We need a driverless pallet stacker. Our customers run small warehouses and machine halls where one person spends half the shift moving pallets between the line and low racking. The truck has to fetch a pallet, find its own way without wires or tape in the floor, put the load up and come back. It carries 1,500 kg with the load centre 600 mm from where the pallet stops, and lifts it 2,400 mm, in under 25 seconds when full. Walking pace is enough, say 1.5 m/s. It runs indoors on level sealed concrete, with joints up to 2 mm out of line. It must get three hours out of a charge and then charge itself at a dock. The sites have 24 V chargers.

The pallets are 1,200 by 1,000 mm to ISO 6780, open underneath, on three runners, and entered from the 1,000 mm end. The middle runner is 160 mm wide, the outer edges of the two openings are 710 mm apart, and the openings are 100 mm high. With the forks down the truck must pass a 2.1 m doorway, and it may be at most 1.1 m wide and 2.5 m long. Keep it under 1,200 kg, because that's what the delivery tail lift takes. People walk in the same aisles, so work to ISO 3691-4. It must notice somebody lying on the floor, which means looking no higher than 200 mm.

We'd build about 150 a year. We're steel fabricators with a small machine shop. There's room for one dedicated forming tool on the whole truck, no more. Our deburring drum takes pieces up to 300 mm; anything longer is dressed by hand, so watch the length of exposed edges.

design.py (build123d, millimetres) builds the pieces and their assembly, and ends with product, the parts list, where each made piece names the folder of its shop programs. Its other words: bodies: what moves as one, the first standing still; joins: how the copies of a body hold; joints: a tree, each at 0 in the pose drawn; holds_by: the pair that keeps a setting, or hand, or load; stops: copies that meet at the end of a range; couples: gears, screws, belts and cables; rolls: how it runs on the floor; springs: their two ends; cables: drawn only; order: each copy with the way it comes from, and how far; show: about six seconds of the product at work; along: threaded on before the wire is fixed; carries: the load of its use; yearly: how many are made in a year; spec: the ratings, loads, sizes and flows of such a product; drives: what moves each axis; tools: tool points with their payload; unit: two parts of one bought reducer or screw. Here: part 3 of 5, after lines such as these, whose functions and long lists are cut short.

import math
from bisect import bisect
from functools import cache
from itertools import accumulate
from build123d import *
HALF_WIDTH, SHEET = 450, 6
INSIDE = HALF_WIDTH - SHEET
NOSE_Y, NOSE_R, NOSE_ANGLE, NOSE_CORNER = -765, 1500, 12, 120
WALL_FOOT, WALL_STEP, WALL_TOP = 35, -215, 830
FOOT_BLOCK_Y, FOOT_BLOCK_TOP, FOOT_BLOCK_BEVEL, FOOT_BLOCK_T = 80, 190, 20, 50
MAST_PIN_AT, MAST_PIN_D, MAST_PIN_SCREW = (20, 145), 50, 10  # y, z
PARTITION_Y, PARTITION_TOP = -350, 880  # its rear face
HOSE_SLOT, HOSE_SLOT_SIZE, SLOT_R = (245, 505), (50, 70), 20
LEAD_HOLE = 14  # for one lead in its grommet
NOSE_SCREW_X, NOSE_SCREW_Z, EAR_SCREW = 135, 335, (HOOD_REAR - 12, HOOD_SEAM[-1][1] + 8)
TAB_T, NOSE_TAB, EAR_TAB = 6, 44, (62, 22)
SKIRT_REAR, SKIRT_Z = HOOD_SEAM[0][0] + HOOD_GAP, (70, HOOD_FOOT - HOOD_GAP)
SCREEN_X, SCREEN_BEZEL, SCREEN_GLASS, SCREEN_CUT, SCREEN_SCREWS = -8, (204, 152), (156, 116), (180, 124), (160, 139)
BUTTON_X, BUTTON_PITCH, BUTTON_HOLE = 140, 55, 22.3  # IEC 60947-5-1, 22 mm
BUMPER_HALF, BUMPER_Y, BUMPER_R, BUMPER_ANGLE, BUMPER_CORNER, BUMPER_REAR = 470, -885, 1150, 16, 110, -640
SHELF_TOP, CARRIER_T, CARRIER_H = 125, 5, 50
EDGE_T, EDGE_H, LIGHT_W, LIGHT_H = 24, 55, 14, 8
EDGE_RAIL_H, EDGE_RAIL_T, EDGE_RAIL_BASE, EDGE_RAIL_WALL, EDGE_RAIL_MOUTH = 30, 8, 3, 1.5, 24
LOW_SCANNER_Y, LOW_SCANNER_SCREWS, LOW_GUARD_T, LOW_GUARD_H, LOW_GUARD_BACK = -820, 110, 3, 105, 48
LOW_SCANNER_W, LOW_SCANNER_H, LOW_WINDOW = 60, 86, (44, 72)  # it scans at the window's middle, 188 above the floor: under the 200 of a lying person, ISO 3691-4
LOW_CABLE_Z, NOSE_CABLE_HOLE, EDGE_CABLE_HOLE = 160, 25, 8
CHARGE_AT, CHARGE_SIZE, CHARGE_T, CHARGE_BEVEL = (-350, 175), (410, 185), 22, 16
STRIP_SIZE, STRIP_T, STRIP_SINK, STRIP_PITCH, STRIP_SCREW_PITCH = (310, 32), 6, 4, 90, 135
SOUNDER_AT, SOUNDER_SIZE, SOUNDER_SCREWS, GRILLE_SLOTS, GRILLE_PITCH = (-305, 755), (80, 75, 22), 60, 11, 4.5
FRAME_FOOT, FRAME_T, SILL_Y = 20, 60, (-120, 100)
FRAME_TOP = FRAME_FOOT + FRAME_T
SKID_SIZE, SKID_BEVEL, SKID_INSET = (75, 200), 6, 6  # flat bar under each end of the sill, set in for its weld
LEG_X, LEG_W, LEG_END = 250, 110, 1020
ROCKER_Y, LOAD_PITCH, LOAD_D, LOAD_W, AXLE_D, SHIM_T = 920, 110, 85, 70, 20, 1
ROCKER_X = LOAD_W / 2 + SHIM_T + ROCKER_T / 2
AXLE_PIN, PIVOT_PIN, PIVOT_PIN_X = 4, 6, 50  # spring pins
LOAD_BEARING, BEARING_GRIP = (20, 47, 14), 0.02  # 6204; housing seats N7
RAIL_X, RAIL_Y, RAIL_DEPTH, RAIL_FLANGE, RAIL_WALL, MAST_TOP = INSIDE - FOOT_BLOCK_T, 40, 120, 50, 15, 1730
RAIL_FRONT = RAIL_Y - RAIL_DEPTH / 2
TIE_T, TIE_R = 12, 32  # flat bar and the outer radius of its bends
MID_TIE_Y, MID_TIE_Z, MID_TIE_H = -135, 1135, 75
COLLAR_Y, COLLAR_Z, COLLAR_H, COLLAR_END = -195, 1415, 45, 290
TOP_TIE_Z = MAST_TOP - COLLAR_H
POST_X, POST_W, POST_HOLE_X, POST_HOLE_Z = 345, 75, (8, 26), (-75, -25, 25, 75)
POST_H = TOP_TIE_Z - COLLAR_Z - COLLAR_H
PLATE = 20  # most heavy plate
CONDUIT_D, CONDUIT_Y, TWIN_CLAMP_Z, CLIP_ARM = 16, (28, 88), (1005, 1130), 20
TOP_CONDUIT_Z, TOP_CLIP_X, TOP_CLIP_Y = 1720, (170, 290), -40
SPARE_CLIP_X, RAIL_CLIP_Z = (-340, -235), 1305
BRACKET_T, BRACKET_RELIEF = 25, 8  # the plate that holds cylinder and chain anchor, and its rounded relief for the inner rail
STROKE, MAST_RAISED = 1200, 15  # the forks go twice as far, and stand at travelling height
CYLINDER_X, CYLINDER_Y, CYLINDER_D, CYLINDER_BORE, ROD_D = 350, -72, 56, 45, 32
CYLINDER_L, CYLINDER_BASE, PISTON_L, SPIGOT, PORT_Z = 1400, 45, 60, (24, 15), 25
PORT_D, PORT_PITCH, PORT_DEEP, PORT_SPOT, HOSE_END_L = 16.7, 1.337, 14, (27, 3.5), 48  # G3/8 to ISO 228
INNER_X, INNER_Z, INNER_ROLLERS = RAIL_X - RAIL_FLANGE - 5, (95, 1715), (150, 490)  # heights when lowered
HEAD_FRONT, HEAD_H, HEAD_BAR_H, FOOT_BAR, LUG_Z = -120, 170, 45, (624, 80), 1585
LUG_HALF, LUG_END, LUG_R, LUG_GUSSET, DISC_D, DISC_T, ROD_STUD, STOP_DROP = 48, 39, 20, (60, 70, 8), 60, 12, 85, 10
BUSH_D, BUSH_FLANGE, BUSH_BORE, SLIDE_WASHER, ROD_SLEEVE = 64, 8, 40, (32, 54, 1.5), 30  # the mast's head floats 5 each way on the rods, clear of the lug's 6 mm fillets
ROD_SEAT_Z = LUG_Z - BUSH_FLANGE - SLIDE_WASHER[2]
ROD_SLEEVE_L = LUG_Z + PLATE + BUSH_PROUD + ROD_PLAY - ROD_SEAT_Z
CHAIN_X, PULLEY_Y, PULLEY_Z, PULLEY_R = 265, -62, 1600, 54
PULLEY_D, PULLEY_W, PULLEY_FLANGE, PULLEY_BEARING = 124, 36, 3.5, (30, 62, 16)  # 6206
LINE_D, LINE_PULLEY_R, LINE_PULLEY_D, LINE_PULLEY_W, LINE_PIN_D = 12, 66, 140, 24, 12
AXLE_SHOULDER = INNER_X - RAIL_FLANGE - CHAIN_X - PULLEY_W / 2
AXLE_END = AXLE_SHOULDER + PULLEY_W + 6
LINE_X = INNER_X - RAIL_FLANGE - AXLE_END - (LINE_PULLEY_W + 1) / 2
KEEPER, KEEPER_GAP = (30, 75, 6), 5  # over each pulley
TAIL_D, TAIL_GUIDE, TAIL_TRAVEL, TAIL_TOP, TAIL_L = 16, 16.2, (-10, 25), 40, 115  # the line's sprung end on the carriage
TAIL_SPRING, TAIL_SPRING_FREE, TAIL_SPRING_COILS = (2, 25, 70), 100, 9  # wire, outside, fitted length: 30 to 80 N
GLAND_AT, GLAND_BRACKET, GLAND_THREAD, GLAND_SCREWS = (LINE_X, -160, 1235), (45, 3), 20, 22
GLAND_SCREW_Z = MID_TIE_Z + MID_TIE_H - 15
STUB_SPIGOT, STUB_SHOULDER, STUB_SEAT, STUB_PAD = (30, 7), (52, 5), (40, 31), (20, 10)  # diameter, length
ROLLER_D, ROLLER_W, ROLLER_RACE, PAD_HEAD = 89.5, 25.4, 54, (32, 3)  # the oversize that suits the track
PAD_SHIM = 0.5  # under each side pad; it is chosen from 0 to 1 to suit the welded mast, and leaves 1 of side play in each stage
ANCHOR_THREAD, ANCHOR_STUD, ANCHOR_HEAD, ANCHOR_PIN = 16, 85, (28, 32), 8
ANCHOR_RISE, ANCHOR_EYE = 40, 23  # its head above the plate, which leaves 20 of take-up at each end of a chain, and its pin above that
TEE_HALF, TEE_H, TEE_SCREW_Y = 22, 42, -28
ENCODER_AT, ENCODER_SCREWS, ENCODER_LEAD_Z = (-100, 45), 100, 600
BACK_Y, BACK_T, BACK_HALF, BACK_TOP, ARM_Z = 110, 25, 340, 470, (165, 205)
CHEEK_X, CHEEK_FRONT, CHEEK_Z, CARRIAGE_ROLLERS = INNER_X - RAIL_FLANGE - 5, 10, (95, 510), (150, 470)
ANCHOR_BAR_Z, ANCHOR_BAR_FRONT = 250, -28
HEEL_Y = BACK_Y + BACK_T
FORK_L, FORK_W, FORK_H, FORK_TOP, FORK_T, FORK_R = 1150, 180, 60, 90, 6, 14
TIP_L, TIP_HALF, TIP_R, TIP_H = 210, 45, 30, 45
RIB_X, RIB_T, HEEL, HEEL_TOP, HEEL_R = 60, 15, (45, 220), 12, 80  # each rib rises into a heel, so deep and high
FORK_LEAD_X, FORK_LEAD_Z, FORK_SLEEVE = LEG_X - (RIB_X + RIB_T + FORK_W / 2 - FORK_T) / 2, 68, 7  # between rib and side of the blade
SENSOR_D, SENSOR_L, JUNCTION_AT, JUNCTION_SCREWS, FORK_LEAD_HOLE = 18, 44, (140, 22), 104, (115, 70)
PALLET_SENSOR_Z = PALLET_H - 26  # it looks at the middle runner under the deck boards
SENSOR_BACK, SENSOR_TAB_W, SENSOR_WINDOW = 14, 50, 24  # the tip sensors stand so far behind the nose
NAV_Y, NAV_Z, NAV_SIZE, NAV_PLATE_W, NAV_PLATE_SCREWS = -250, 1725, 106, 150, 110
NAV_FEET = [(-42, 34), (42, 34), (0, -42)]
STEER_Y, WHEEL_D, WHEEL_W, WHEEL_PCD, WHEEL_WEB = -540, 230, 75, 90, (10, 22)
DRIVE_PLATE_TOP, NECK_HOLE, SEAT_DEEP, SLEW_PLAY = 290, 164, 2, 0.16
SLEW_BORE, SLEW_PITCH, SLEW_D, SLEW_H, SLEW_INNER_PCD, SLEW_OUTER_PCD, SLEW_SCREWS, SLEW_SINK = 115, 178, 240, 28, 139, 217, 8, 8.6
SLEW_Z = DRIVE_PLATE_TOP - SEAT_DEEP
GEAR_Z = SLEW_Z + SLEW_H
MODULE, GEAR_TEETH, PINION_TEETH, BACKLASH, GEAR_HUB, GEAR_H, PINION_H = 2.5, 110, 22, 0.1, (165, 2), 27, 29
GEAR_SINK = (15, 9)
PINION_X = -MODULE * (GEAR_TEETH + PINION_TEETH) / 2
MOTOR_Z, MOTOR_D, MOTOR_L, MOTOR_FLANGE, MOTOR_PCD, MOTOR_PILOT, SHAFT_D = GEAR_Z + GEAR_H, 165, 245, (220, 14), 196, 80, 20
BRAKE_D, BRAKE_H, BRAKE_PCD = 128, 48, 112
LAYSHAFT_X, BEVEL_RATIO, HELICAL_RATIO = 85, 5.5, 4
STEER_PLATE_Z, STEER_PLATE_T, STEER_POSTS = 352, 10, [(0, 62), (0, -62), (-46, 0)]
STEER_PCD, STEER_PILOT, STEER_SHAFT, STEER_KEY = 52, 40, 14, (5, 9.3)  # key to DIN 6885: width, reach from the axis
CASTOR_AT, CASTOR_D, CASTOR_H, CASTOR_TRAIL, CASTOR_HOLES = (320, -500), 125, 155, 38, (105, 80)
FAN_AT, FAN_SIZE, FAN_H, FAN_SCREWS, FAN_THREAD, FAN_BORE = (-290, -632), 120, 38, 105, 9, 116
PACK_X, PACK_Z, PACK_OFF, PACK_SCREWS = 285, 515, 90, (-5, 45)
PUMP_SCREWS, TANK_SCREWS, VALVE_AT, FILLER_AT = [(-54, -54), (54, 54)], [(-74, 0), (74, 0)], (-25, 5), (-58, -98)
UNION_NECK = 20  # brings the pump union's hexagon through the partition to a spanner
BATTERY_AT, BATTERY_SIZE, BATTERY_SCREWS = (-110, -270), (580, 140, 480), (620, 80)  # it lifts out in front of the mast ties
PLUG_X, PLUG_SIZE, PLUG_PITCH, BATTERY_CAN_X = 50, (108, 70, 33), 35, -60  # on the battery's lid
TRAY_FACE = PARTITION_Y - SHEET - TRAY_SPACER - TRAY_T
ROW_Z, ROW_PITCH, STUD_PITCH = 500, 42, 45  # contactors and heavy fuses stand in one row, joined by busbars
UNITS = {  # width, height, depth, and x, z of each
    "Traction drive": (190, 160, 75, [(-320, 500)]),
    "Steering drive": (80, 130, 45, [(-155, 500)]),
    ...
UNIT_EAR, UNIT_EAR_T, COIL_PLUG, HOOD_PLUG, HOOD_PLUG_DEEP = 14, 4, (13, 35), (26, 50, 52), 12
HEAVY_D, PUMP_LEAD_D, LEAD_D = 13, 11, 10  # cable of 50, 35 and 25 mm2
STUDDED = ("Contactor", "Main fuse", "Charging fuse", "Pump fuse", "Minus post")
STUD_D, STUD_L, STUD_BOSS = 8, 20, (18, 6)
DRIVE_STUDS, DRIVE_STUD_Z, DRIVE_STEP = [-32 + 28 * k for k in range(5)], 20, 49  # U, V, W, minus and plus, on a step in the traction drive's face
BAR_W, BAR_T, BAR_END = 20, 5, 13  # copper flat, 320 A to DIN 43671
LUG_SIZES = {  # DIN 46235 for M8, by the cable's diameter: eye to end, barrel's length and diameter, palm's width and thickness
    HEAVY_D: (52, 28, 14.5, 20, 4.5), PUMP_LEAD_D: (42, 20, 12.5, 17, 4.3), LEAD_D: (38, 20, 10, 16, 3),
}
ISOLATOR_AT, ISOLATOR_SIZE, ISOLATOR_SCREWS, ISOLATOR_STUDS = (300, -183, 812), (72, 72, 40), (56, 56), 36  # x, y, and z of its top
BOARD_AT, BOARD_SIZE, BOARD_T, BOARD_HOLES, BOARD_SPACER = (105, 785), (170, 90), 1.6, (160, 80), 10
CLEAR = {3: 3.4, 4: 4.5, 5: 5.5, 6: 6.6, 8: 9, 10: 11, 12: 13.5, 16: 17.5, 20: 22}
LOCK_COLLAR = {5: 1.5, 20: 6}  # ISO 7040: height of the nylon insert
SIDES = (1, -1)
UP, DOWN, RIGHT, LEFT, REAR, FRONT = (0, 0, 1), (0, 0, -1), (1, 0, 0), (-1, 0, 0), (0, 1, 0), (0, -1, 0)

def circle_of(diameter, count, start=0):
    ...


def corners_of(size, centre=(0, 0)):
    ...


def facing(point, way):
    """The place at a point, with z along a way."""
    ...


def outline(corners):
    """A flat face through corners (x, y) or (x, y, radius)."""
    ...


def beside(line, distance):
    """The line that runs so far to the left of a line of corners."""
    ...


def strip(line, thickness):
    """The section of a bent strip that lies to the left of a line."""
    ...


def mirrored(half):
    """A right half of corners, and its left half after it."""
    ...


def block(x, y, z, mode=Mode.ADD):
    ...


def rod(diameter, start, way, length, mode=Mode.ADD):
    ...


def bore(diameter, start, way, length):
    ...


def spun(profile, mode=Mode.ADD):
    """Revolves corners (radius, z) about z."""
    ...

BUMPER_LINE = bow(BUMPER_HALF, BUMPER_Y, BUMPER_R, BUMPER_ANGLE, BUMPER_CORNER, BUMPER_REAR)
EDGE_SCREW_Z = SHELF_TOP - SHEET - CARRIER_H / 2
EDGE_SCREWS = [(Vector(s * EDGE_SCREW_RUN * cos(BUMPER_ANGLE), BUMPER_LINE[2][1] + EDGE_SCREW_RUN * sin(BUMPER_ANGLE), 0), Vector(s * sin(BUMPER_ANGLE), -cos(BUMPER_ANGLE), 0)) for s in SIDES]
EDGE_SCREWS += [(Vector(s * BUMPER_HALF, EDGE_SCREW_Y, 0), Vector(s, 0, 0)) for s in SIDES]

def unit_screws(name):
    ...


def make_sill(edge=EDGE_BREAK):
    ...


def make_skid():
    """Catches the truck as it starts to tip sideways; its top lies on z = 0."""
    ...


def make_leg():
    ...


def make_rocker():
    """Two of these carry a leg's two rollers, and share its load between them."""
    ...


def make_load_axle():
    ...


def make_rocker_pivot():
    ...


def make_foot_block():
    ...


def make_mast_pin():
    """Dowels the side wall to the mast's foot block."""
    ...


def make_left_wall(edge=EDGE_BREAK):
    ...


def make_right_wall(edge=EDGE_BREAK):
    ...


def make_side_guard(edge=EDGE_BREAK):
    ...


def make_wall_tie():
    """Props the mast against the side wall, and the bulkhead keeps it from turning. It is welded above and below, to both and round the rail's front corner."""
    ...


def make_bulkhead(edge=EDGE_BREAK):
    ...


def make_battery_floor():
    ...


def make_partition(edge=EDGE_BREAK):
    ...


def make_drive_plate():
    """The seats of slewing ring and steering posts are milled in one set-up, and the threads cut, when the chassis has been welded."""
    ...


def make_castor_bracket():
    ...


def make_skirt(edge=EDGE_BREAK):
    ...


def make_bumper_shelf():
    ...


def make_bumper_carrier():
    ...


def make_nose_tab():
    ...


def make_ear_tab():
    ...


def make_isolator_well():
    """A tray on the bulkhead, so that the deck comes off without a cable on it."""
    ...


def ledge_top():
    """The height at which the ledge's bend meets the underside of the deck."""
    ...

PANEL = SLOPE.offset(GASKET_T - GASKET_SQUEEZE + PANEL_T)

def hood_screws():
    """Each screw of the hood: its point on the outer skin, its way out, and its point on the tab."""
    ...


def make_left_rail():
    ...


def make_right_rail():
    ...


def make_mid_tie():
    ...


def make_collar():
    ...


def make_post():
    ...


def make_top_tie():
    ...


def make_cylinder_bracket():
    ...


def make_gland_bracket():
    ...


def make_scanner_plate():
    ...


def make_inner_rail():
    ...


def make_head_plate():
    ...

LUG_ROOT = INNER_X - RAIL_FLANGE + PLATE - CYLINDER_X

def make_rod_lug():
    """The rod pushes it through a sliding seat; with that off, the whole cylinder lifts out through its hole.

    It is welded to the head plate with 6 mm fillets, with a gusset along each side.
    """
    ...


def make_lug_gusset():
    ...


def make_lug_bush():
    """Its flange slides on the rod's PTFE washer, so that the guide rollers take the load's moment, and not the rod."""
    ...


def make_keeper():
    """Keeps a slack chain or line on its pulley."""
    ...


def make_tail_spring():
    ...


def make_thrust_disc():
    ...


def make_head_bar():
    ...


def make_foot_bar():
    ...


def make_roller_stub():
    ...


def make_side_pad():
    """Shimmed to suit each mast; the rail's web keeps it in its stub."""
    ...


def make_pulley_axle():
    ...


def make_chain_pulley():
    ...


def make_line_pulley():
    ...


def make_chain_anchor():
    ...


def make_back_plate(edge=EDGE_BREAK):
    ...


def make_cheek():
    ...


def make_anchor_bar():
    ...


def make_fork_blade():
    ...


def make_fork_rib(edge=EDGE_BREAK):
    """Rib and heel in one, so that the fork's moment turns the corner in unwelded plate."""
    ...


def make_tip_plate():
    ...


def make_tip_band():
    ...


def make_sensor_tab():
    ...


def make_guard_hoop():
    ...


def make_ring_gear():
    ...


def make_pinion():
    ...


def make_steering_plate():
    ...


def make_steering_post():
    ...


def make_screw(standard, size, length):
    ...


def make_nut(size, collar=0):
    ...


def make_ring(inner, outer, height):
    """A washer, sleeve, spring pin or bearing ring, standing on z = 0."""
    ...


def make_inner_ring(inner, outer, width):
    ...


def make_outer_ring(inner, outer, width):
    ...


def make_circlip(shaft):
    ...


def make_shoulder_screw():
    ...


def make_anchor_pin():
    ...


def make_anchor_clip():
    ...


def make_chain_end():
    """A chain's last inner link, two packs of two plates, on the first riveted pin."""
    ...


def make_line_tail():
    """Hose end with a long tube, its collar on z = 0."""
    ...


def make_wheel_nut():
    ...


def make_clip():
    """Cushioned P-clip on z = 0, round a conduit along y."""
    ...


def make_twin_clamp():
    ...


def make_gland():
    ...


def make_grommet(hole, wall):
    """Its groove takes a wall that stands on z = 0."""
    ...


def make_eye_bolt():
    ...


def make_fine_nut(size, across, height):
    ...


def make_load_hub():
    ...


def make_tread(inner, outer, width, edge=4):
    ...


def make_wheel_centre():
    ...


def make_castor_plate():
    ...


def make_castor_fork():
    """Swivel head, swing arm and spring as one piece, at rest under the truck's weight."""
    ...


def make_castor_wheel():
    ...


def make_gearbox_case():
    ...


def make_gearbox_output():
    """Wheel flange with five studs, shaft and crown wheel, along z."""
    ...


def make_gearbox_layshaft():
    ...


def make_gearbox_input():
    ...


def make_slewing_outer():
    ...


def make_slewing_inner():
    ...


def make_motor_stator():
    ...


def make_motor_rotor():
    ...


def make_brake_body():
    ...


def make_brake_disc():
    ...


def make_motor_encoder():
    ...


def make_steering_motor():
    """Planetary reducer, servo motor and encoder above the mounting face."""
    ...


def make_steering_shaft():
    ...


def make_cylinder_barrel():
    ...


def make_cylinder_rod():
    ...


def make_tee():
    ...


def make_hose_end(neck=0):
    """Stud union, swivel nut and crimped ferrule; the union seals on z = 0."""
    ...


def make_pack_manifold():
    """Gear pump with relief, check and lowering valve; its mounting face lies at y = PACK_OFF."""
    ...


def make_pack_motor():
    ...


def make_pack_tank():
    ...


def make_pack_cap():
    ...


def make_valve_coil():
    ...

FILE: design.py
def terminal(point, way):
    """A brass boss with its stud."""
    rod(STUD_BOSS[0], point, way, STUD_BOSS[1])
    rod(STUD_D, point, way, STUD_BOSS[1] + STUD_L)


def make_lug(cable_d):
    """Its palm lies on z = 0, and its barrel points along y; it is drawn as crimped on its cable."""
    length, barrel, diameter, width, palm = LUG_SIZES[cable_d]
    with BuildPart() as lug:
        extrude(outline(mirrored([(width / 2, -width / 2, width / 2 - 1), (width / 2, length - barrel - 6), (diameter / 4, length - barrel + 2)])), palm)
        rod(diameter, (0, length - barrel, diameter / 2 + 0.5), REAR, barrel)
        bore(STUD_D + 0.4, (0, 0, 0), UP, palm)
    return lug.part


def studs_of(name):
    """The feet of a unit's power studs, in its own coordinates, the top one first."""
    if name == "Traction drive":
        return [(x, DRIVE_STUD_Z, DRIVE_STEP) for x in DRIVE_STUDS]
    return [(0, side * STUD_PITCH / 2, UNITS[name][2]) for side in SIDES] if name in STUDDED else []


def eared_case(name):
    """The case of a unit on the electrical plate, with two ears on z = 0."""
    width, height, depth, places = UNITS[name]
    extrude(outline(mirrored([(width / 2, -height / 2, 4), (width / 2, height / 2, 4)])), depth)
    for x, z in unit_screws(name)[:2]:
        x, y = x - places[0][0], z - places[0][1]
        block((x - UNIT_EAR / 2, x + UNIT_EAR / 2), (y - UNIT_EAR / 2, y + UNIT_EAR / 2), (0, UNIT_EAR_T))
        bore(CLEAR[4], (x, y, 0), UP, UNIT_EAR_T)


def make_cable_clamp():
    """Takes the pull of the traction drive's five heavy leads, clear above their lugs."""
    _, height, _, ((middle, _),) = UNITS["Cable clamp"]
    with BuildPart() as clamp:
        eared_case("Cable clamp")
        for diameter, lug in DRIVE_LUGS:
            x, y, _ = barrel_end(diameter, lug)
            bore(diameter + 0.2, (x - middle, -height / 2, TRAY_FACE - y), REAR, height)
    return clamp.part


def make_unit(name):
    """A boxed unit with a rail of sockets along its top and bottom and cooling ribs, or with two studs if it is small."""
    width, height, depth, _ = UNITS[name]
    with BuildPart() as unit:
        eared_case(name)
        count = max(round(width / 24), 1)
        for k in range(count):
            x = (k + 0.5) * width / count - width / 2
            if width >= 60:
                rod(14, (x, -height / 2 - 6, depth - 14), REAR, height + 12)
                block((x - 4, x + 4), (12 - height / 2, height / 2 - 12), (depth - 4, depth), Mode.SUBTRACT)
        if name == "Traction drive":  # the step on which its lugs lie
            block((DRIVE_STUDS[0] - 14, width / 2), (DRIVE_STUD_Z - 20, height), (DRIVE_STEP, depth), Mode.SUBTRACT)
        for point in studs_of(name):
            terminal(point, UP)
        if width < 60 and name not in STUDDED:
            for side in SIDES:  # screw terminals
                rod(16, (0, side * height / 4, depth), UP, 8)
        if name == "Contactor":  # plug of its coil and its mirror contact
            rod(10, (COIL_PLUG[0], height / 2 - 4, COIL_PLUG[1]), REAR, 10)
    return unit.part


def hood_plug_section():
    """One corner is cut off as a key."""
    x, y = HOOD_PLUG[0] / 2, HOOD_PLUG[1] / 2
    return outline([(x, -y), (x, y - 6), (x - 6, y), (-x, y), (-x, -y)])


def make_hood_socket():
    with BuildPart() as socket:
        eared_case("Hood socket")
        extrude(Plane.XY.offset(UNITS["Hood socket"][2]) * hood_plug_section(), -HOOD_PLUG_DEEP, mode=Mode.SUBTRACT)
    return socket.part


def make_hood_plug():
    with BuildPart() as plug:
        extrude(hood_plug_section(), HOOD_PLUG[2])
    return plug.part


def make_touchscreen():
    with BuildPart() as screen:
        extrude(outline(mirrored([(SCREEN_BEZEL[0] / 2, -SCREEN_BEZEL[1] / 2, 5), (SCREEN_BEZEL[0] / 2, SCREEN_BEZEL[1] / 2, 5)])), 8)
        extrude(outline(mirrored([(SCREEN_CUT[0] / 2, -SCREEN_CUT[1] / 2, 2), (SCREEN_CUT[0] / 2, SCREEN_CUT[1] / 2, 2)])), -36)
        with Locations((-SCREEN_X, 0, 5)):  # seat of the glass
            Box(SCREEN_GLASS[0] + 2, SCREEN_GLASS[1] + 2, 3, align=(Align.CENTER, Align.CENTER, Align.MIN), mode=Mode.SUBTRACT)
        for k in range(6):  # function keys
            rod(10, (-86, 20 * k - 50, 8), UP, 1)
        for x, y in corners_of(SCREEN_SCREWS):
            bore(3, (x, y, 0), UP, 6.5)
    return screen.part


def make_screen_glass():
    with BuildPart() as glass:
        Box(*SCREEN_GLASS, 1.5, align=(Align.CENTER, Align.CENTER, Align.MIN))
    return glass.part


def make_control(kind):
    """A 22 mm panel control with its contacts in the barrel, its collar on z = 0."""
    with BuildPart() as head:
        spun([(0, -47), (9.5, -47), (9.5, -16), (11, -16), (11, 0), (14.5, 0), (14.5, 9, 1.5), (0, 9)])
        if kind == "stop":
            spun([(0, 9), (10, 9), (10, 18), (21, 18, 1.5), (21, 36, 9), (0, 36)])
        elif kind == "button":
            spun([(0, 9), (11.5, 9), (11.5, 13, 2), (0, 13)])
        elif kind == "selector":
            block((-3.5, 3.5), (-14, 14), (9, 25))
        else:
            extrude(Plane.YZ * outline([(-4, 9), (4, 9), (4, 16), (11, 18, 3), (11, 38, 8), (-11, 38, 8), (-11, 18, 3), (-4, 16)]), 1.2, both=True)
    return head.part


def make_nav_base():
    half = NAV_SIZE / 2
    with BuildPart() as base:
        extrude(outline(mirrored([(half, -half, 14), (half, half, 14)])), 38)
        rod(20, (half, 12, 18), RIGHT, 14)
        for x, y in NAV_FEET:
            bore(6, (x, y, 0), UP, 14)
    return base.part


def make_nav_head():
    with BuildPart() as head:
        spun([(0, 38), (NAV_SIZE / 2, 38), (NAV_SIZE / 2, 114, 4), (0, 114)])
    return head.part


def make_beacon():
    with BuildPart() as beacon:
        rod(12, (0, 0, 0), UP, 14)
        spun([(0, 0), (28, 0), (28, -18), (27, -18), *((27 - k % 2 * 1.5, -22 - 4 * k) for k in range(9)), (26, -72, 12), (0, -72)])
    return beacon.part


def make_low_scanner():
    with BuildPart() as scanner:
        half, (foot, top) = LOW_SCANNER_W / 2, LOW_WINDOW
        extrude(outline(mirrored([(half, -half, 6), (half, half, 6)])), foot)
        block((-LOW_SCANNER_SCREWS / 2 - 9, LOW_SCANNER_SCREWS / 2 + 9), (-12, 12), (0, 4))
        spun([(0, foot), (half - 5, foot), (half - 1, top), (half - 1, LOW_SCANNER_H, 3), (0, LOW_SCANNER_H)])
        for side in SIDES:
            bore(CLEAR[5], (side * LOW_SCANNER_SCREWS / 2, 0, 0), UP, 4)
    return scanner.part


def along_bumper(start, end, height, mode=Mode.ADD):
    """A band between two distances in front of the bumper's carrier."""
    extrude(strip(beside(BUMPER_LINE, -end), end - start), height / 2, both=True, mode=mode)


def make_edge_rail():
    """It is screwed on first; its lips hold the foot of the rubber."""
    with BuildPart() as channel:
        along_bumper(0, EDGE_RAIL_T, EDGE_RAIL_H)
        along_bumper(EDGE_RAIL_BASE, EDGE_RAIL_T - EDGE_RAIL_WALL, EDGE_RAIL_H - 2 * EDGE_RAIL_WALL, Mode.SUBTRACT)
        along_bumper(EDGE_RAIL_BASE, EDGE_RAIL_T + 1, EDGE_RAIL_MOUTH, Mode.SUBTRACT)
        for point, out in EDGE_SCREWS:
            bore(CLEAR[5], point, out, EDGE_RAIL_BASE)
        bore(EDGE_CABLE_HOLE, (0, BUMPER_Y + 1, 0), FRONT, EDGE_RAIL_BASE + 2)
    return channel.part

def make_safety_edge():
    with BuildPart() as edge:
        along_bumper(0, EDGE_T, EDGE_H)
        rims = edge.edges().filter_by(Plane.XY).filter_by(lambda e: e.length > EDGE_T + 1 and outline(BUMPER_LINE).distance_to(e @ 0.5) > math.hypot(EDGE_T - 1, EDGE_H / 2))
        fillet(rims, 15)
        along_bumper(-1, EDGE_RAIL_T, EDGE_RAIL_H, Mode.SUBTRACT)
        along_bumper(EDGE_RAIL_BASE, EDGE_RAIL_T, EDGE_RAIL_MOUTH)  # the foot, and its barbs
        along_bumper(EDGE_RAIL_BASE, EDGE_RAIL_T - EDGE_RAIL_WALL, EDGE_RAIL_H - 2 * EDGE_RAIL_WALL)
        along_bumper(0, EDGE_RAIL_T - 1, 12, Mode.SUBTRACT)  # room for the rail's screws
    return edge.part


def make_light_strip():
    with BuildPart() as light:
        extrude(strip(BUMPER_LINE, LIGHT_W), LIGHT_H)
    return light.part


def make_sounder():
    width, height, depth = SOUNDER_SIZE
    with BuildPart() as sounder:
        extrude(outline(mirrored([(width / 2, -height / 2, 6), (width / 2, height / 2, 6)])), depth)
        with BuildSketch(Plane.XY.offset(depth)):  # grille
            with GridLocations(0, GRILLE_PITCH, 1, GRILLE_SLOTS):
                Rectangle(width - 16, GRILLE_PITCH / 2)
        extrude(amount=-2, mode=Mode.SUBTRACT)
        bore(LEAD_HOLE + 8, (0, 0, 0), UP, 3)
        for side in SIDES:
            bore(CLEAR[4], (0, side * SOUNDER_SCREWS / 2, 0), UP, depth)
            bore(8, (0, side * SOUNDER_SCREWS / 2, 14), UP, depth)
    return sounder.part


def make_mast_switch():
    """Inductive switch behind the right post; it sees the rod lug 5 mm away when the mast is down."""
    with BuildPart() as switch:
        block((POST_HOLE_X[0] - 9, POST_HOLE_X[1] + 9), (0, CYLINDER_Y - LUG_HALF - 5 - COLLAR_Y - TIE_T), (POST_HOLE_Z[2] - 10, POST_HOLE_Z[3] + 10))
        for x in POST_HOLE_X:
            for z in POST_HOLE_Z[2:]:
                bore(5, (x, 0, z), REAR, 12)
    return switch.part


def make_photo_sensor():
    with BuildPart() as sensor:
        spun([(0, 2), (11, 2), (11, 0), (SENSOR_D / 2, 0), (SENSOR_D / 2, -SENSOR_L), (0, -SENSOR_L)])
    return sensor.part


def make_eared_box(width, depth, height, screws, shift=0):
    with BuildPart() as box:
        extrude(outline(mirrored([(width / 2, -depth / 2, 6), (width / 2, depth / 2, 6)])), height)
        block((-screws / 2 - 8, screws / 2 + 8), (shift - 10, shift + 10), (0, 4))
        for side in SIDES:
            bore(CLEAR[5], (side * screws / 2, shift, 0), UP, 4)
    return box.part


# Places

def pair(z, thickness):
    """A flat piece on the right, and turned over on the left."""
    return [Pos(0, 0, z), Pos(0, 0, z + thickness) * Rot(0, 180, 0)]


def spots(place, points, z=0):
    return [place * Pos(x, y, z) for x, y in points]


def rails(x, z):
    return [Pos(side * x, RAIL_Y, z) * Rot(0, 0, side * 90) for side in SIDES]


def socket(name, number, side):
    """A socket on the top (1) or bottom (-1) of a unit on the electrical plate."""
    width, height, depth, ((x, z),) = UNITS[name]
    return x - width / 2 + (number + 0.5) * width / round(width / 24), TRAY_FACE - depth + 14, z + side * (height / 2 + 6)


def stud(name, number, side):
    """Where a light lead ends on the top (1) or bottom (-1) terminal of a unit."""
    _, height, depth, places = UNITS[name]
    pitch, reach = (STUD_PITCH, STUD_BOSS[1] + STUD_L) if name in STUDDED else (height / 2, 12)
    return places[number][0], TRAY_FACE - depth - reach, places[number][1] + side * pitch / 2


def boss(name, number, which):
    """The face round one of a unit's power studs."""
    return TRAY * Pos(*UNITS[name][3][number], STUD_BOSS[1]) * Pos(studs_of(name)[which])


def barrel_end(cable_d, lug):
    length, _, diameter, _, _ = LUG_SIZES[cable_d]
    return tuple((lug * Pos(0, length, diameter / 2 + 0.5)).position)


def coil(number):
    """The plug of a contactor's coil and mirror contact."""
    _, height, _, places = UNITS["Contactor"]
    return places[number][0] + COIL_PLUG[0], TRAY_FACE - COIL_PLUG[1], places[number][1] + height / 2 + 6


def hood_port(across, side):
    """A lead's entry on the top (1) or bottom (-1) of the hood's socket."""
    _, height, _, ((x, z),) = UNITS["Hood socket"]
    return x + 8 * across, TRAY_FACE - 19, z + side * height / 2


OVER = Rot(180, 0, 0)
INNER, CARRIAGE = Pos(0, 0, MAST_RAISED), Pos(0, 0, 2 * MAST_RAISED)
STEER = Pos(0, STEER_Y, 0)
WHEEL = STEER * Pos(0, 0, WHEEL_D / 2) * Rot(0, 90, 0)
MOTOR = STEER * Pos(0, 0, MOTOR_Z)
STEER_PLATE = STEER * Pos(PINION_X, 0, STEER_PLATE_Z)
PINION = STEER * Pos(PINION_X, 0, GEAR_Z) * Rot(0, 0, 180 / PINION_TEETH)
CASTORS = [Pos(side * CASTOR_AT[0], CASTOR_AT[1], CASTOR_H) for side in SIDES]
ROCKERS = [Pos(side * LEG_X, ROCKER_Y, LOAD_D / 2) for side in SIDES]
LOADS = [rocker * Pos(0, -side * LOAD_PITCH / 2, 0) * Rot(0, 90, 0) for rocker in ROCKERS for side in SIDES]
LOAD_ENDS = [place * turn for place in LOADS for turn in (Pos(), OVER)]
CYLINDERS = [Pos(side * CYLINDER_X, CYLINDER_Y, FRAME_TOP) * Rot(0, 0, 90 - 90 * side) for side in SIDES]
LUGS = [Pos(0, 0, LUG_Z + MAST_RAISED - FRAME_TOP) * place for place in CYLINDERS]
ROD_SEATS = [lug * Pos(0, 0, ROD_SEAT_Z - LUG_Z) for lug in LUGS]
STUBS = [lift * facing((side * x, RAIL_Y, z), (side, 0, 0)) for lift, x, heights in ((INNER, INNER_X, INNER_ROLLERS), (CARRIAGE, CHEEK_X, CARRIAGE_ROLLERS)) for side in SIDES for z in heights]
AXLES = [INNER * facing((side * (INNER_X - RAIL_FLANGE), PULLEY_Y, PULLEY_Z), (-side, 0, 0)) for side in SIDES]
PULLEY_SEATS = [axle * Pos(0, 0, AXLE_SHOULDER + z) for axle in AXLES for z in (0, PULLEY_W - PULLEY_BEARING[2])]
ANCHOR_SEATS = [Pos(side * CHAIN_X, PULLEY_Y - PULLEY_R, COLLAR_Z) for side in SIDES] + [CARRIAGE * Pos(side * CHAIN_X, PULLEY_Y + PULLEY_R, ANCHOR_BAR_Z + PLATE) for side in SIDES]
ANCHOR_EYES = [seat * Pos(0, 0, ANCHOR_RISE + ANCHOR_EYE) for seat in ANCHOR_SEATS]
FORKS = [CARRIAGE * Pos(side * LEG_X, HEEL_Y, FORK_TOP) for side in SIDES]
RIBS = [fork * Pos(side * (RIB_X + RIB_T / 2), 0, -FORK_T) for fork in FORKS for side in SIDES]
TIPS = [fork * Pos(0, FORK_L - TIP_L, 0) for fork in FORKS]
EYES = [tip * facing((0, TIP_L - SENSOR_BACK, -FORK_T - TIP_H / 2), REAR) for tip in TIPS] + [CARRIAGE * facing((0, HEEL_Y, PALLET_SENSOR_Z), REAR)]
JUNCTION = CARRIAGE * Pos(*JUNCTION_AT, ANCHOR_BAR_Z + PLATE)
TAIL = CARRIAGE * Pos(LINE_X, PULLEY_Y + LINE_PULLEY_R, ANCHOR_BAR_Z + PLATE - TAIL_TRAVEL[0])
TAIL_SEAT = TAIL * Pos(0, 0, TAIL_TRAVEL[0] - PLATE - TAIL_SPRING[2])
POSTS = [Pos(side * POST_X, COLLAR_Y + TIE_T / 2, TOP_TIE_Z - POST_H / 2) * Rot(0, 0, 90 - 90 * side) for side in SIDES]
CLIPS = [Location(Plane((RAIL_X + TIE_T, CONDUIT_Y[1], COLLAR_Z + COLLAR_H / 2), FRONT, RIGHT)), Location(Plane((RAIL_X + TIE_T, TOP_CLIP_Y, TOP_CONDUIT_Z), DOWN, RIGHT)),
         *(Location(Plane((x, COLLAR_Y, TOP_CONDUIT_Z), DOWN, FRONT)) for x in TOP_CLIP_X), Location(Plane((RAIL_X, CONDUIT_Y[0], RAIL_CLIP_Z), FRONT, RIGHT))]
NAV_PLATE = Pos(0, NAV_Y, TOP_TIE_Z - SHEET)
TRAY = Location(Plane.XZ.offset(-TRAY_FACE))
BOARD = TRAY * Pos(*BOARD_AT, BOARD_SPACER)
HOOD_PLUG_AT = TRAY * Pos(*UNITS["Hood socket"][3][0], UNITS["Hood socket"][2] - HOOD_PLUG_DEEP)
ISOLATOR = Pos(*ISOLATOR_AT)
TOP, BOTTOM, ON_BAR = 0, 1, Pos(0, 0, BAR_T)
LINKS = [[boss("Contactor", 2, BOTTOM), boss("Pump fuse", 0, BOTTOM)], [boss("Pump fuse", 0, TOP), boss("Contactor", 1, TOP)],
         [boss("Contactor", 1, BOTTOM), boss("Contactor", 0, BOTTOM)], [boss("Charging fuse", 0, BOTTOM), boss("Contactor", 3, BOTTOM)]]  # the studs under each busbar
FEED = [boss("Contactor", 0, TOP), boss("Main fuse", 0, BOTTOM), boss("Charging fuse", 0, TOP)]
DRIVE_LUGS = [(diameter, boss("Traction drive", 0, k)) for k, diameter in enumerate((LEAD_D, LEAD_D, LEAD_D, HEAVY_D, HEAVY_D))]
ISOLATOR_LUGS = [ISOLATOR * OVER * Pos(side * ISOLATOR_STUDS / 2, 0, ISOLATOR_SIZE[2] + STUD_BOSS[1]) for side in SIDES]
CABLE_LUGS = {  # the cable's diameter, and the lug's place; a second lug on a stud lies on the first
    **dict(zip(("U", "V", "W", "drive minus", "drive plus"), DRIVE_LUGS)),
    "isolator in": (HEAVY_D, ISOLATOR_LUGS[1] * Rot(0, 0, 45)), "isolator out": (HEAVY_D, ISOLATOR_LUGS[0]),
    "main fuse": (HEAVY_D, boss("Main fuse", 0, TOP) * Rot(0, 0, -45)), "main contactor": (HEAVY_D, boss("Contactor", 1, TOP) * ON_BAR),
    "pump plus": (PUMP_LEAD_D, boss("Contactor", 2, TOP)), "charging plus": (LEAD_D, boss("Contactor", 3, TOP)),
    "battery minus": (HEAVY_D, boss("Minus post", 0, BOTTOM) * Rot(0, 0, -90)), "charging minus": (LEAD_D, boss("Minus post", 0, TOP) * Rot(0, 0, -115)),
    "drive return": (HEAVY_D, boss("Minus post", 0, BOTTOM) * Pos(0, 0, LUG_SIZES[HEAVY_D][4]) * Rot(0, 0, 70)),
    "pump minus": (PUMP_LEAD_D, boss("Minus post", 0, TOP) * Pos(0, 0, LUG_SIZES[LEAD_D][4])),
}
STACKS = [place * ON_BAR for bar in (*LINKS, FEED) for place in bar] + [place * Pos(0, 0, LUG_SIZES[diameter][4]) for diameter, place in CABLE_LUGS.values()]
STACK_TOPS = [place for k, place in enumerate(STACKS) if all((place.position - later.position).length > STUD_D for later in STACKS[k + 1:])]  # under each stud's washers and nut
PACK = Pos(PACK_X, PARTITION_Y - SHEET - PACK_OFF, PACK_Z)
BATTERY = Pos(*BATTERY_AT, SKIRT_Z[0] + SHEET)
PLUG = BATTERY * Pos(PLUG_X, 0, BATTERY_SIZE[2] + 5)
FAN = Pos(*FAN_AT, DRIVE_PLATE_TOP + 1)
LEDGE = Pos(0, 0, ledge_top())
PORTS = [facing((HOSE_SLOT[0], PARTITION_Y - SHEET - PORT_SPOT[1], PACK_Z), REAR), facing((0, CYLINDER_Y, FRAME_TOP + TEE_H), UP)]  # the two ends of each hose
PORTS += [facing((side * x, CYLINDER_Y, FRAME_TOP + PORT_Z), (way * side, 0, 0)) for side in SIDES for x, way in ((TEE_HALF, 1), (CYLINDER_X - CYLINDER_D / 2 + PORT_SPOT[1], -1))]
BULKHEAD, PARTITION = (Location(Plane.XZ.offset(-y)) for y in (SILL_Y[0], PARTITION_Y))
RIGHT_WALL = Location(Plane.YZ.offset(HALF_WIDTH))
CHARGE, SOUNDER = RIGHT_WALL * Pos(*CHARGE_AT), RIGHT_WALL * Pos(*SOUNDER_AT)
STRIPS = spots(CHARGE, [(0, side * STRIP_PITCH / 2) for side in SIDES], CHARGE_T - STRIP_SINK + STRIP_T)
STUDS = [CHARGE * Pos(STRIP_SCREW_PITCH, side * STRIP_PITCH / 2, 0) for side in SIDES]
LOW_GUARD = Pos(0, LOW_SCANNER_Y, SHELF_TOP)
FACE = Location(PANEL)
CONTROLS = spots(FACE, [(side * BUTTON_X, k * BUTTON_PITCH) for side in SIDES for k in (1, 0, -1)])
HOOD_SCREWS = hood_screws()

SCREWS = {  # standard, size, length; those that end in metal are fitted with medium threadlocker
    "Slewing screw": ("ISO4762", 8, 35), "Gear screw": ("ISO4762", 8, 60), "Motor screw": ("ISO4762", 8, 35), "Brake screw": ("ISO4762", 6, 60),
    "Encoder screw": ("ISO4762", 3, 10), "Steering motor screw": ("ISO4762", 5, 20), "Pinion screw": ("ISO4762", 5, 12), "Post screw": ("ISO4762", 8, 90),
    "Castor bolt": ("ISO4017", 8, 12), "Cylinder bolt": ("ISO4017", 10, 30), "Tee screw": ("ISO4762", 6, 50), "Pack bolt": ("ISO4017", 10, 20), "Pump screw": ("ISO4762", 8, 20), "Tank screw": ("ISO4762", 6, 16),
    "Battery screw": ("ISO4762", 6, 12), "Plate screw": ("ISO4762", 6, 20), "Unit screw": ("ISO4762", 4, 10), "Board screw": ("ISO4762", 3, 16),
    "Height encoder screw": ("ISO4762", 5, 12), "Junction screw": ("ISO4762", 5, 12), "Switch screw": ("ISO7380", 5, 20), "Clamp screw": ("ISO4762", 6, 30),
    "Clip screw": ("ISO7380", 5, 12), "Gland screw": ("ISO7380", 5, 12), "Scanner plate screw": ("ISO4762", 6, 16), "Levelling screw": ("ISO4762", 6, 55),
    "Low scanner screw": ("ISO4762", 5, 16), "Edge screw": ("ISO7380", 5, 8), "Strip screw": ("ISO10642", 6, 20), "Strip stud": ("ISO10642", 8, 35),
    "Charge screw": ("ISO4762", 6, 20), "Sounder screw": ("ISO4762", 4, 20), "Screen screw": ("ISO4762", 3, 8), "Panel screw": ("ISO7380", 5, 18),
    "Hood screw": ("ISO7380", 5, 16), "Deck screw": ("ISO7380", 5, 8), "Fan screw": ("ISO4762", 4, 45), "Stop screw": ("ISO4762", 8, 12),
    "Hoop screw": ("ISO7380", 8, 20), "Isolator screw": ("ISO7380", 5, 12), "Mast pin screw": ("ISO4026", MAST_PIN_SCREW, FOOT_BLOCK_TOP - MAST_PIN_AT[1] - MAST_PIN_D // 2),
}


def screws(name, places):
    return [place * make_screw(*SCREWS[name]) for place in places]


def copies(piece, places):
    return [place * piece for place in places]


if __name__ == "__main__":
    assembly = Compound(children=[
        Pos(0, 0, FRAME_FOOT) * make_sill(),  # Sill-1
        *copies(make_leg(), [Pos(side * LEG_X, SILL_Y[1], FRAME_FOOT) for side in SIDES]),  # Leg
        *copies(make_skid(), [Pos(side * (INSIDE - SKID_INSET - SKID_SIZE[0] / 2), sum(SILL_Y) / 2, FRAME_FOOT) for side in SIDES]),  # Skid
        *copies(make_foot_block(), [Pos(x, 0, FRAME_TOP) for x in (RAIL_X, -INSIDE)]),  # Foot block
        Pos(-HALF_WIDTH, 0, 0) * make_left_wall(),  # Left wall-1
        Pos(INSIDE, 0, 0) * make_right_wall(),  # Right wall-1
        *copies(make_mast_pin(), [facing((side * HALF_WIDTH, *MAST_PIN_AT), (side, 0, 0)) for side in SIDES]),  # Mast pin
        *screws("Mast pin screw", [Pos(side * (RAIL_X + FOOT_BLOCK_T / 2), MAST_PIN_AT[0], FOOT_BLOCK_TOP) for side in SIDES]),  # Mast pin screw
        Pos(0, 0, FOOT_BLOCK_TOP) * make_side_guard(),  # Side guard-1
        *copies(make_wall_tie(), pair(WALL_TOP - PLATE, PLATE)),  # Wall tie
        Pos(0, SILL_Y[0], 0) * make_bulkhead(),  # Bulkhead-1
        Pos(0, 0, SKIRT_Z[0]) * make_battery_floor(),  # Battery floor-1
        Pos(0, PARTITION_Y, 0) * make_partition(),  # Partition-1
        Pos(0, 0, DRIVE_PLATE_TOP - PLATE) * make_drive_plate(),  # Drive plate-1
        *copies(make_castor_bracket(), CASTORS),  # Castor bracket
        Pos(0, 0, SKIRT_Z[0]) * make_skirt(),  # Skirt-1
        Pos(0, 0, SHELF_TOP - SHEET) * make_bumper_shelf(),  # Bumper shelf-1
        Pos(0, 0, EDGE_SCREW_Z) * make_bumper_carrier(),  # Bumper carrier-1
        *copies(make_nose_tab(), [Location(Plane(tab, out.cross(Vector(UP)), -out)) for _, out, tab in HOOD_SCREWS[:2]]),  # Nose tab
        *copies(make_ear_tab(), [Pos(x, *EAR_SCREW) for x in (INSIDE - TAB_T, -INSIDE)]),  # Ear tab
        ISOLATOR * make_isolator_well(),  # Isolator well-1

        rails(RAIL_X, FRAME_TOP)[0] * make_right_rail(),  # Right rail-1
        rails(RAIL_X, FRAME_TOP)[1] * make_left_rail(),  # Left rail-1
        Pos(0, 0, MID_TIE_Z) * make_mid_tie(),  # Middle tie-1
        *copies(make_collar(), pair(COLLAR_Z, COLLAR_H)),  # Collar
        *copies(make_post(), POSTS),  # Post
        Pos(0, 0, TOP_TIE_Z) * make_top_tie(),  # Top tie-1
        *copies(make_cylinder_bracket(), pair(COLLAR_Z - BRACKET_T, BRACKET_T)),  # Cylinder bracket

        *copies(make_load_axle(), LOADS),  # Load axle
        *copies(make_ring(2.4, AXLE_PIN, 36), [Pos(side * ROCKER_X, 0, -18) * Pos(place.position) for place in LOADS for side in SIDES]),  # Axle pin
        *copies(make_rocker(), [rocker * Pos(side * ROCKER_X, 0, 0) for rocker in ROCKERS for side in SIDES]),  # Rocker
        *copies(make_rocker_pivot(), [rocker * Rot(0, 90, 0) for rocker in ROCKERS]),  # Rocker pivot
        *copies(make_ring(3.6, PIVOT_PIN, 50), [rocker * Pos(PIVOT_PIN_X, 0, FRAME_FOOT + 5 - LOAD_D / 2) for rocker in ROCKERS]),  # Pivot pin
        *copies(make_load_hub(), LOADS),  # Load hub
        *copies(make_tread(LOAD_BEARING[1] + 12, LOAD_D, LOAD_W), LOADS),  # Load tread
        *copies(make_inner_ring(*LOAD_BEARING), [end * Pos(0, 0, LOAD_W / 2 - LOAD_BEARING[2]) for end in LOAD_ENDS]),  # Load bearing inner ring
        *copies(make_outer_ring(*LOAD_BEARING), [end * Pos(0, 0, LOAD_W / 2 - LOAD_BEARING[2]) for end in LOAD_ENDS]),  # Load bearing outer ring
        *copies(make_ring(AXLE_D + 0.1, 28, SHIM_T), [end * Pos(0, 0, LOAD_W / 2) for end in LOAD_ENDS]),  # Load shim

        *copies(make_castor_plate(), CASTORS),  # Castor plate
        *copies(make_castor_fork(), CASTORS),  # Castor fork
        *copies(make_castor_wheel(), [place * Pos(0, CASTOR_TRAIL, CASTOR_D / 2 - CASTOR_H) * Rot(0, 90, 0) for place in CASTORS]),  # Castor wheel
        *screws("Castor bolt", [spot * OVER for place in CASTORS for spot in spots(place, corners_of(CASTOR_HOLES), -3)]),  # Castor bolt

        STEER * Pos(0, 0, SLEW_Z) * make_slewing_outer(),  # Slewing outer ring-1
        STEER * Pos(0, 0, SLEW_Z) * make_slewing_inner(),  # Slewing inner ring-1
        *screws("Slewing screw", spots(STEER, circle_of(SLEW_OUTER_PCD, SLEW_SCREWS), GEAR_Z - SLEW_SINK)),  # Slewing screw
        STEER * make_gearbox_case(),  # Gearbox case-1
        STEER * make_gearbox_input(),  # Gearbox input-1
        STEER * Pos(LAYSHAFT_X, 0, 0) * make_gearbox_layshaft(),  # Gearbox layshaft-1
        WHEEL * make_gearbox_output(),  # Gearbox output-1
        WHEEL * make_wheel_centre(),  # Wheel centre-1
        WHEEL * make_tread(WHEEL_D - 40, WHEEL_D, WHEEL_W),  # Wheel tread-1
        *copies(make_wheel_nut(), [spot * OVER for spot in spots(WHEEL, circle_of(WHEEL_PCD, 5), WHEEL_WEB[0])]),  # Wheel nut
        STEER * Pos(0, 0, GEAR_Z) * make_ring_gear(),  # Ring gear-1
        *screws("Gear screw", spots(MOTOR, circle_of(SLEW_INNER_PCD, SLEW_SCREWS), -GEAR_SINK[1])),  # Gear screw
        MOTOR * make_motor_stator(),  # Motor stator-1
        MOTOR * make_motor_rotor(),  # Motor rotor-1
        *screws("Motor screw", spots(MOTOR, circle_of(MOTOR_PCD, 4, 45), MOTOR_FLANGE[1])),  # Motor screw
        MOTOR * Pos(0, 0, MOTOR_L) * make_brake_body(),  # Brake body-1
        MOTOR * Pos(0, 0, MOTOR_L) * make_brake_disc(),  # Brake disc-1
        *screws("Brake screw", spots(MOTOR, circle_of(BRAKE_PCD, 3, 90), MOTOR_L + BRAKE_H)),  # Brake screw
        MOTOR * Pos(0, 0, MOTOR_L + BRAKE_H) * make_motor_encoder(),  # Motor encoder-1
        *screws("Encoder screw", spots(MOTOR, circle_of(64, 2), MOTOR_L + BRAKE_H + 3)),  # Encoder screw
        STEER_PLATE * make_steering_plate(),  # Steering plate-1
        *copies(make_steering_post(), spots(STEER_PLATE, STEER_POSTS, SLEW_Z - STEER_PLATE_Z)),  # Steering post
        *screws("Post screw", spots(STEER_PLATE, STEER_POSTS, STEER_PLATE_T)),  # Post screw
        STEER_PLATE * Pos(0, 0, STEER_PLATE_T) * make_steering_motor(),  # Steering motor-1
        PINION * Pos(0, 0, STEER_PLATE_Z + STEER_PLATE_T - GEAR_Z) * make_steering_shaft(),  # Steering shaft-1
        *screws("Steering motor screw", [spot * OVER for spot in spots(STEER_PLATE, circle_of(STEER_PCD, 4, 45))]),  # Steering motor screw
        PINION * make_pinion(),  # Pinion-1
        PINION * OVER * make_ring(5.5, 20, 1.5),  # Pinion washer-1
        *screws("Pinion screw", [PINION * OVER * Pos(0, 0, 1.5)]),  # Pinion screw

        *copies(make_cylinder_barrel(), CYLINDERS),  # Cylinder barrel
        *copies(make_cylinder_rod(), [INNER * place for place in CYLINDERS]),  # Cylinder rod
        *screws("Cylinder bolt", [facing((side * (CYLINDER_X + CYLINDER_D / 2 + SCREWS["Cylinder bolt"][2]), CYLINDER_Y, COLLAR_Z - BRACKET_T / 2), (side, 0, 0)) for side in SIDES]),  # Cylinder bolt
        *copies(make_thrust_disc(), [seat * Pos(0, 0, z) for z in (-DISC_T, ROD_SLEEVE_L) for seat in ROD_SEATS]),  # Thrust disc
        *copies(make_ring(20.5, ROD_SLEEVE, ROD_SLEEVE_L), ROD_SEATS),  # Rod sleeve
        *copies(make_ring(*SLIDE_WASHER), ROD_SEATS),  # Slide washer
        *copies(make_lug_bush(), LUGS),  # Lug bush
        *copies(make_nut(20, LOCK_COLLAR[20]), [seat * Pos(0, 0, ROD_SLEEVE_L + DISC_T) for seat in ROD_SEATS]),  # Rod nut
        Pos(0, CYLINDER_Y, FRAME_TOP) * make_tee(),  # Tee-1
        *screws("Tee screw", [Pos(0, CYLINDER_Y + TEE_SCREW_Y, FRAME_TOP + TEE_H)]),  # Tee screw
        *copies(make_hose_end(), PORTS[1:]),  # Hose end
        PORTS[0] * make_hose_end(UNION_NECK),  # Pump hose end-1
        PACK * make_pack_manifold(),  # Pump manifold-1
        PACK * make_pack_motor(),  # Pump motor-1
        *screws("Pump screw", spots(PACK, PUMP_SCREWS, 43)),  # Pump screw
        PACK * make_pack_tank(),  # Oil tank-1
        *screws("Tank screw", spots(PACK, TANK_SCREWS, -29)),  # Tank screw
        PACK * Pos(*FILLER_AT, -35) * make_pack_cap(),  # Filler cap-1
        PACK * Pos(VALVE_AT[0], -65, VALVE_AT[1]) * Rot(90, 0, 0) * make_valve_coil(),  # Lowering valve-1
        *screws("Pack bolt", [facing((PACK_X + x, PARTITION_Y, PACK_Z), REAR) for x in PACK_SCREWS]),  # Pack bolt

        *copies(make_inner_rail(), rails(INNER_X, INNER_Z[0] + MAST_RAISED)),  # Inner rail
        INNER * Pos(0, RAIL_FRONT - PLATE / 2, INNER_Z[0] + FOOT_BAR[1] / 2) * make_foot_bar(),  # Foot bar-1
        *copies(make_head_plate(), [INNER * Pos(side * (INNER_X - RAIL_FLANGE + PLATE / 2), PULLEY_Y, PULLEY_Z) for side in SIDES]),  # Head plate
        INNER * Pos(0, HEAD_FRONT - PLATE / 2, INNER_Z[1] - HEAD_BAR_H / 2) * make_head_bar(),  # Head bar-1
        *copies(make_rod_lug(), LUGS),  # Rod lug
        *copies(make_lug_gusset(), [lug * Pos(LUG_ROOT, side * (LUG_HALF - LUG_GUSSET[2] / 2), PLATE) for lug in LUGS for side in SIDES]),  # Lug gusset
        *copies(make_keeper(), [INNER * Pos(x, HEAD_FRONT, PULLEY_Z + LINE_PULLEY_D / 2 + KEEPER_GAP) for x in (CHAIN_X, -CHAIN_X, LINE_X)]),  # Keeper
        *screws("Stop screw", [INNER * facing((side * (INNER_X - RAIL_WALL), RAIL_Y, INNER_Z[1] - STOP_DROP), (-side, 0, 0)) for side in SIDES]),  # Stop screw
        *copies(make_roller_stub(), STUBS),  # Roller stub
        *copies(make_ring(STUB_SEAT[0], ROLLER_RACE, ROLLER_W), [stub * Pos(0, 0, STUB_SHOULDER[1]) for stub in STUBS]),  # Roller inner ring
        *copies(make_tread(ROLLER_RACE + 0.1, ROLLER_D, ROLLER_W - 0.4, 0.6), [stub * Pos(0, 0, STUB_SHOULDER[1] + ROLLER_W / 2) for stub in STUBS]),  # Roller
        *copies(make_circlip(STUB_SEAT[0]), [stub * Pos(0, 0, STUB_SHOULDER[1] + ROLLER_W + 0.05) for stub in STUBS]),  # Roller circlip
        *copies(make_ring(STUB_PAD[0] + 0.1, 28, PAD_SHIM), [stub * Pos(0, 0, STUB_SHOULDER[1] + STUB_SEAT[1]) for stub in STUBS]),  # Pad shim
        *copies(make_side_pad(), [stub * Pos(0, 0, STUB_SHOULDER[1] + STUB_SEAT[1] + PAD_SHIM) for stub in STUBS]),  # Side pad
        *copies(make_pulley_axle(), AXLES),  # Pulley axle
        *copies(make_chain_pulley(), [axle * Pos(0, 0, AXLE_SHOULDER + PULLEY_W / 2) for axle in AXLES]),  # Chain pulley
        *copies(make_inner_ring(*PULLEY_BEARING), PULLEY_SEATS),  # Pulley bearing inner ring
        *copies(make_outer_ring(*PULLEY_BEARING), PULLEY_SEATS),  # Pulley bearing outer ring
        *copies(make_circlip(PULLEY_BEARING[0]), [axle * Pos(0, 0, AXLE_SHOULDER + PULLEY_W + 0.05) for axle in AXLES]),  # Pulley circlip
        AXLES[0] * Pos(0, 0, AXLE_END + 0.5 + LINE_PULLEY_W / 2) * make_line_pulley(),  # Line pulley-1
        AXLES[0] * Pos(0, 0, AXLE_END) * make_shoulder_screw(),  # Line pulley screw-1

        *copies(make_chain_anchor(), [seat * Pos(0, 0, ANCHOR_RISE) for seat in ANCHOR_SEATS]),  # Chain anchor
        *copies(make_nut(ANCHOR_THREAD), ANCHOR_SEATS),  # Anchor lock nut
        *copies(make_nut(ANCHOR_THREAD), [seat * Pos(0, 0, -plate) * OVER for seat, plate in zip(ANCHOR_SEATS, (BRACKET_T, BRACKET_T, PLATE, PLATE))]),  # Anchor nut
        *copies(make_chain_end(), ANCHOR_EYES),  # Chain end
        *copies(make_anchor_pin(), [eye * Rot(0, 90, 0) for eye in ANCHOR_EYES]),  # Anchor pin
        *copies(make_anchor_clip(), [eye * Rot(0, 90, 0) * Pos(0, 0, ANCHOR_HEAD[0] / 2 + 0.15) for eye in ANCHOR_EYES]),  # Anchor clip

        CARRIAGE * Pos(0, HEEL_Y, 0) * make_back_plate(),  # Back plate-1
        *copies(make_cheek(), [CARRIAGE * Pos(side * (CHEEK_X - PLATE / 2), 0, 0) for side in SIDES]),  # Cheek
        CARRIAGE * Pos(0, 0, ANCHOR_BAR_Z) * make_anchor_bar(),  # Anchor bar-1
        *copies(make_fork_blade(), FORKS),  # Fork blade
        *copies(make_fork_rib(), RIBS),  # Fork rib
        *copies(make_tip_plate(), TIPS),  # Tip plate
        *copies(make_tip_band(), [tip * Pos(0, 0, -FORK_T) for tip in TIPS]),  # Tip band
        *copies(make_sensor_tab(), [tip * Pos(0, TIP_L - SENSOR_BACK, -FORK_T) for tip in TIPS]),  # Sensor tab
        CARRIAGE * Pos(0, BACK_Y, 0) * make_guard_hoop(),  # Guard hoop-1
        *screws("Hoop screw", [CARRIAGE * facing((side * HALF_WIDTH, BACK_Y + BACK_T / 2, sum(ARM_Z) / 2), (side, 0, 0)) for side in SIDES]),  # Hoop screw
        TAIL * make_line_tail(),  # Line tail-1
        TAIL_SEAT * make_tail_spring(),  # Tail spring-1
        TAIL_SEAT * make_ring(TAIL_D + 0.5, 20, TAIL_SPRING[2] - TAIL_TRAVEL[1]),  # Tail sleeve-1
        TAIL_SEAT * OVER * make_ring(17, 30, 3),  # Tail washer-1
        TAIL_SEAT * OVER * Pos(0, 0, 3) * make_fine_nut(TAIL_D, 24, 8),  # Tail nut-1
        *copies(make_photo_sensor(), EYES),  # Photo sensor
        *copies(make_fine_nut(SENSOR_D, 24, 4), [eye * Pos(0, 0, -wall) * OVER for eye, wall in zip(EYES, (FORK_T, FORK_T, BACK_T))]),  # Sensor nut
        *copies(make_ring(4.2, FORK_SLEEVE, BACK_T), [CARRIAGE * facing((side * FORK_LEAD_X, BACK_Y, FORK_LEAD_Z), REAR) for side in SIDES]),  # Lead sleeve
        CARRIAGE * Pos(*ENCODER_AT, ANCHOR_BAR_Z) * OVER * make_eye_bolt(),  # Wire eye-1
        JUNCTION * make_eared_box(84, 50, 45, JUNCTION_SCREWS, 8),  # Junction box-1
        *screws("Junction screw", spots(JUNCTION, [(side * JUNCTION_SCREWS / 2, 8) for side in SIDES], 4)),  # Junction screw
        Pos(*ENCODER_AT, FRAME_TOP) * make_eared_box(80, 70, 90, ENCODER_SCREWS),  # Height encoder-1
        *screws("Height encoder screw", spots(Pos(*ENCODER_AT, FRAME_TOP), circle_of(ENCODER_SCREWS, 2), 4)),  # Height encoder screw

        POSTS[0] * Pos(0, TIE_T / 2, 0) * make_mast_switch(),  # Mast switch-1
        *screws("Switch screw", [POSTS[0] * facing((x, -TIE_T / 2, z), FRONT) for x in POST_HOLE_X for z in POST_HOLE_Z[2:]]),  # Switch screw
        *copies(make_twin_clamp(), [Pos(RAIL_X, sum(CONDUIT_Y) / 2, z) for z in TWIN_CLAMP_Z]),  # Twin clamp
        *screws("Clamp screw", [facing((RAIL_X + 22, sum(CONDUIT_Y) / 2, z), RIGHT) for z in TWIN_CLAMP_Z]),  # Clamp screw
        *copies(make_clip(), CLIPS),  # Conduit clip
        *screws("Clip screw", [clip * Pos(CLIP_ARM, 0, 2) for clip in CLIPS]),  # Clip screw
        Pos(GLAND_AT[0], MID_TIE_Y, GLAND_AT[2]) * make_gland_bracket(),  # Gland bracket-1
        *screws("Gland screw", [facing((LINE_X + side * GLAND_SCREWS / 2, MID_TIE_Y - GLAND_BRACKET[1], GLAND_SCREW_Z), FRONT) for side in SIDES]),  # Gland screw
        Pos(*GLAND_AT) * make_gland(),  # Gland-1
        Pos(*GLAND_AT) * Pos(0, 0, -GLAND_BRACKET[1]) * OVER * make_fine_nut(GLAND_THREAD, 24, 6),  # Gland nut-1
        NAV_PLATE * make_scanner_plate(),  # Scanner plate-1
        *screws("Scanner plate screw", [Pos(side * NAV_PLATE_SCREWS / 2, COLLAR_Y + TIE_T / 2, TOP_TIE_Z - SHEET) * OVER for side in SIDES]),  # Scanner plate screw
        *copies(make_ring(CLEAR[6], 32, NAV_Z - TOP_TIE_Z), spots(NAV_PLATE, NAV_FEET, SHEET)),  # Levelling spring
        *screws("Levelling screw", [spot * OVER for spot in spots(NAV_PLATE, NAV_FEET)]),  # Levelling screw
        Pos(0, NAV_Y, NAV_Z) * make_nav_base(),  # Navigation scanner base-1
        Pos(0, NAV_Y, NAV_Z) * make_nav_head(),  # Navigation scanner head-1
        NAV_PLATE * make_beacon(),  # Beacon-1
        NAV_PLATE * Pos(0, 0, SHEET) * make_fine_nut(12, 15, 5),  # Beacon nut-1

        facing((0, NOSE_Y, LOW_CABLE_Z), REAR) * make_grommet(NOSE_CABLE_HOLE, SHEET + 0.1),  # Nose grommet-1
        facing((0, LOW_SCANNER_Y + LOW_GUARD_BACK - LOW_GUARD_T, LOW_CABLE_Z), REAR) * make_grommet(NOSE_CABLE_HOLE, LOW_GUARD_T),  # Guard grommet-1
        facing((0, BUMPER_Y + CARRIER_T, EDGE_SCREW_Z), FRONT) * make_ring(5.2, EDGE_CABLE_HOLE, CARRIER_T + EDGE_RAIL_BASE),  # Edge sleeve-1
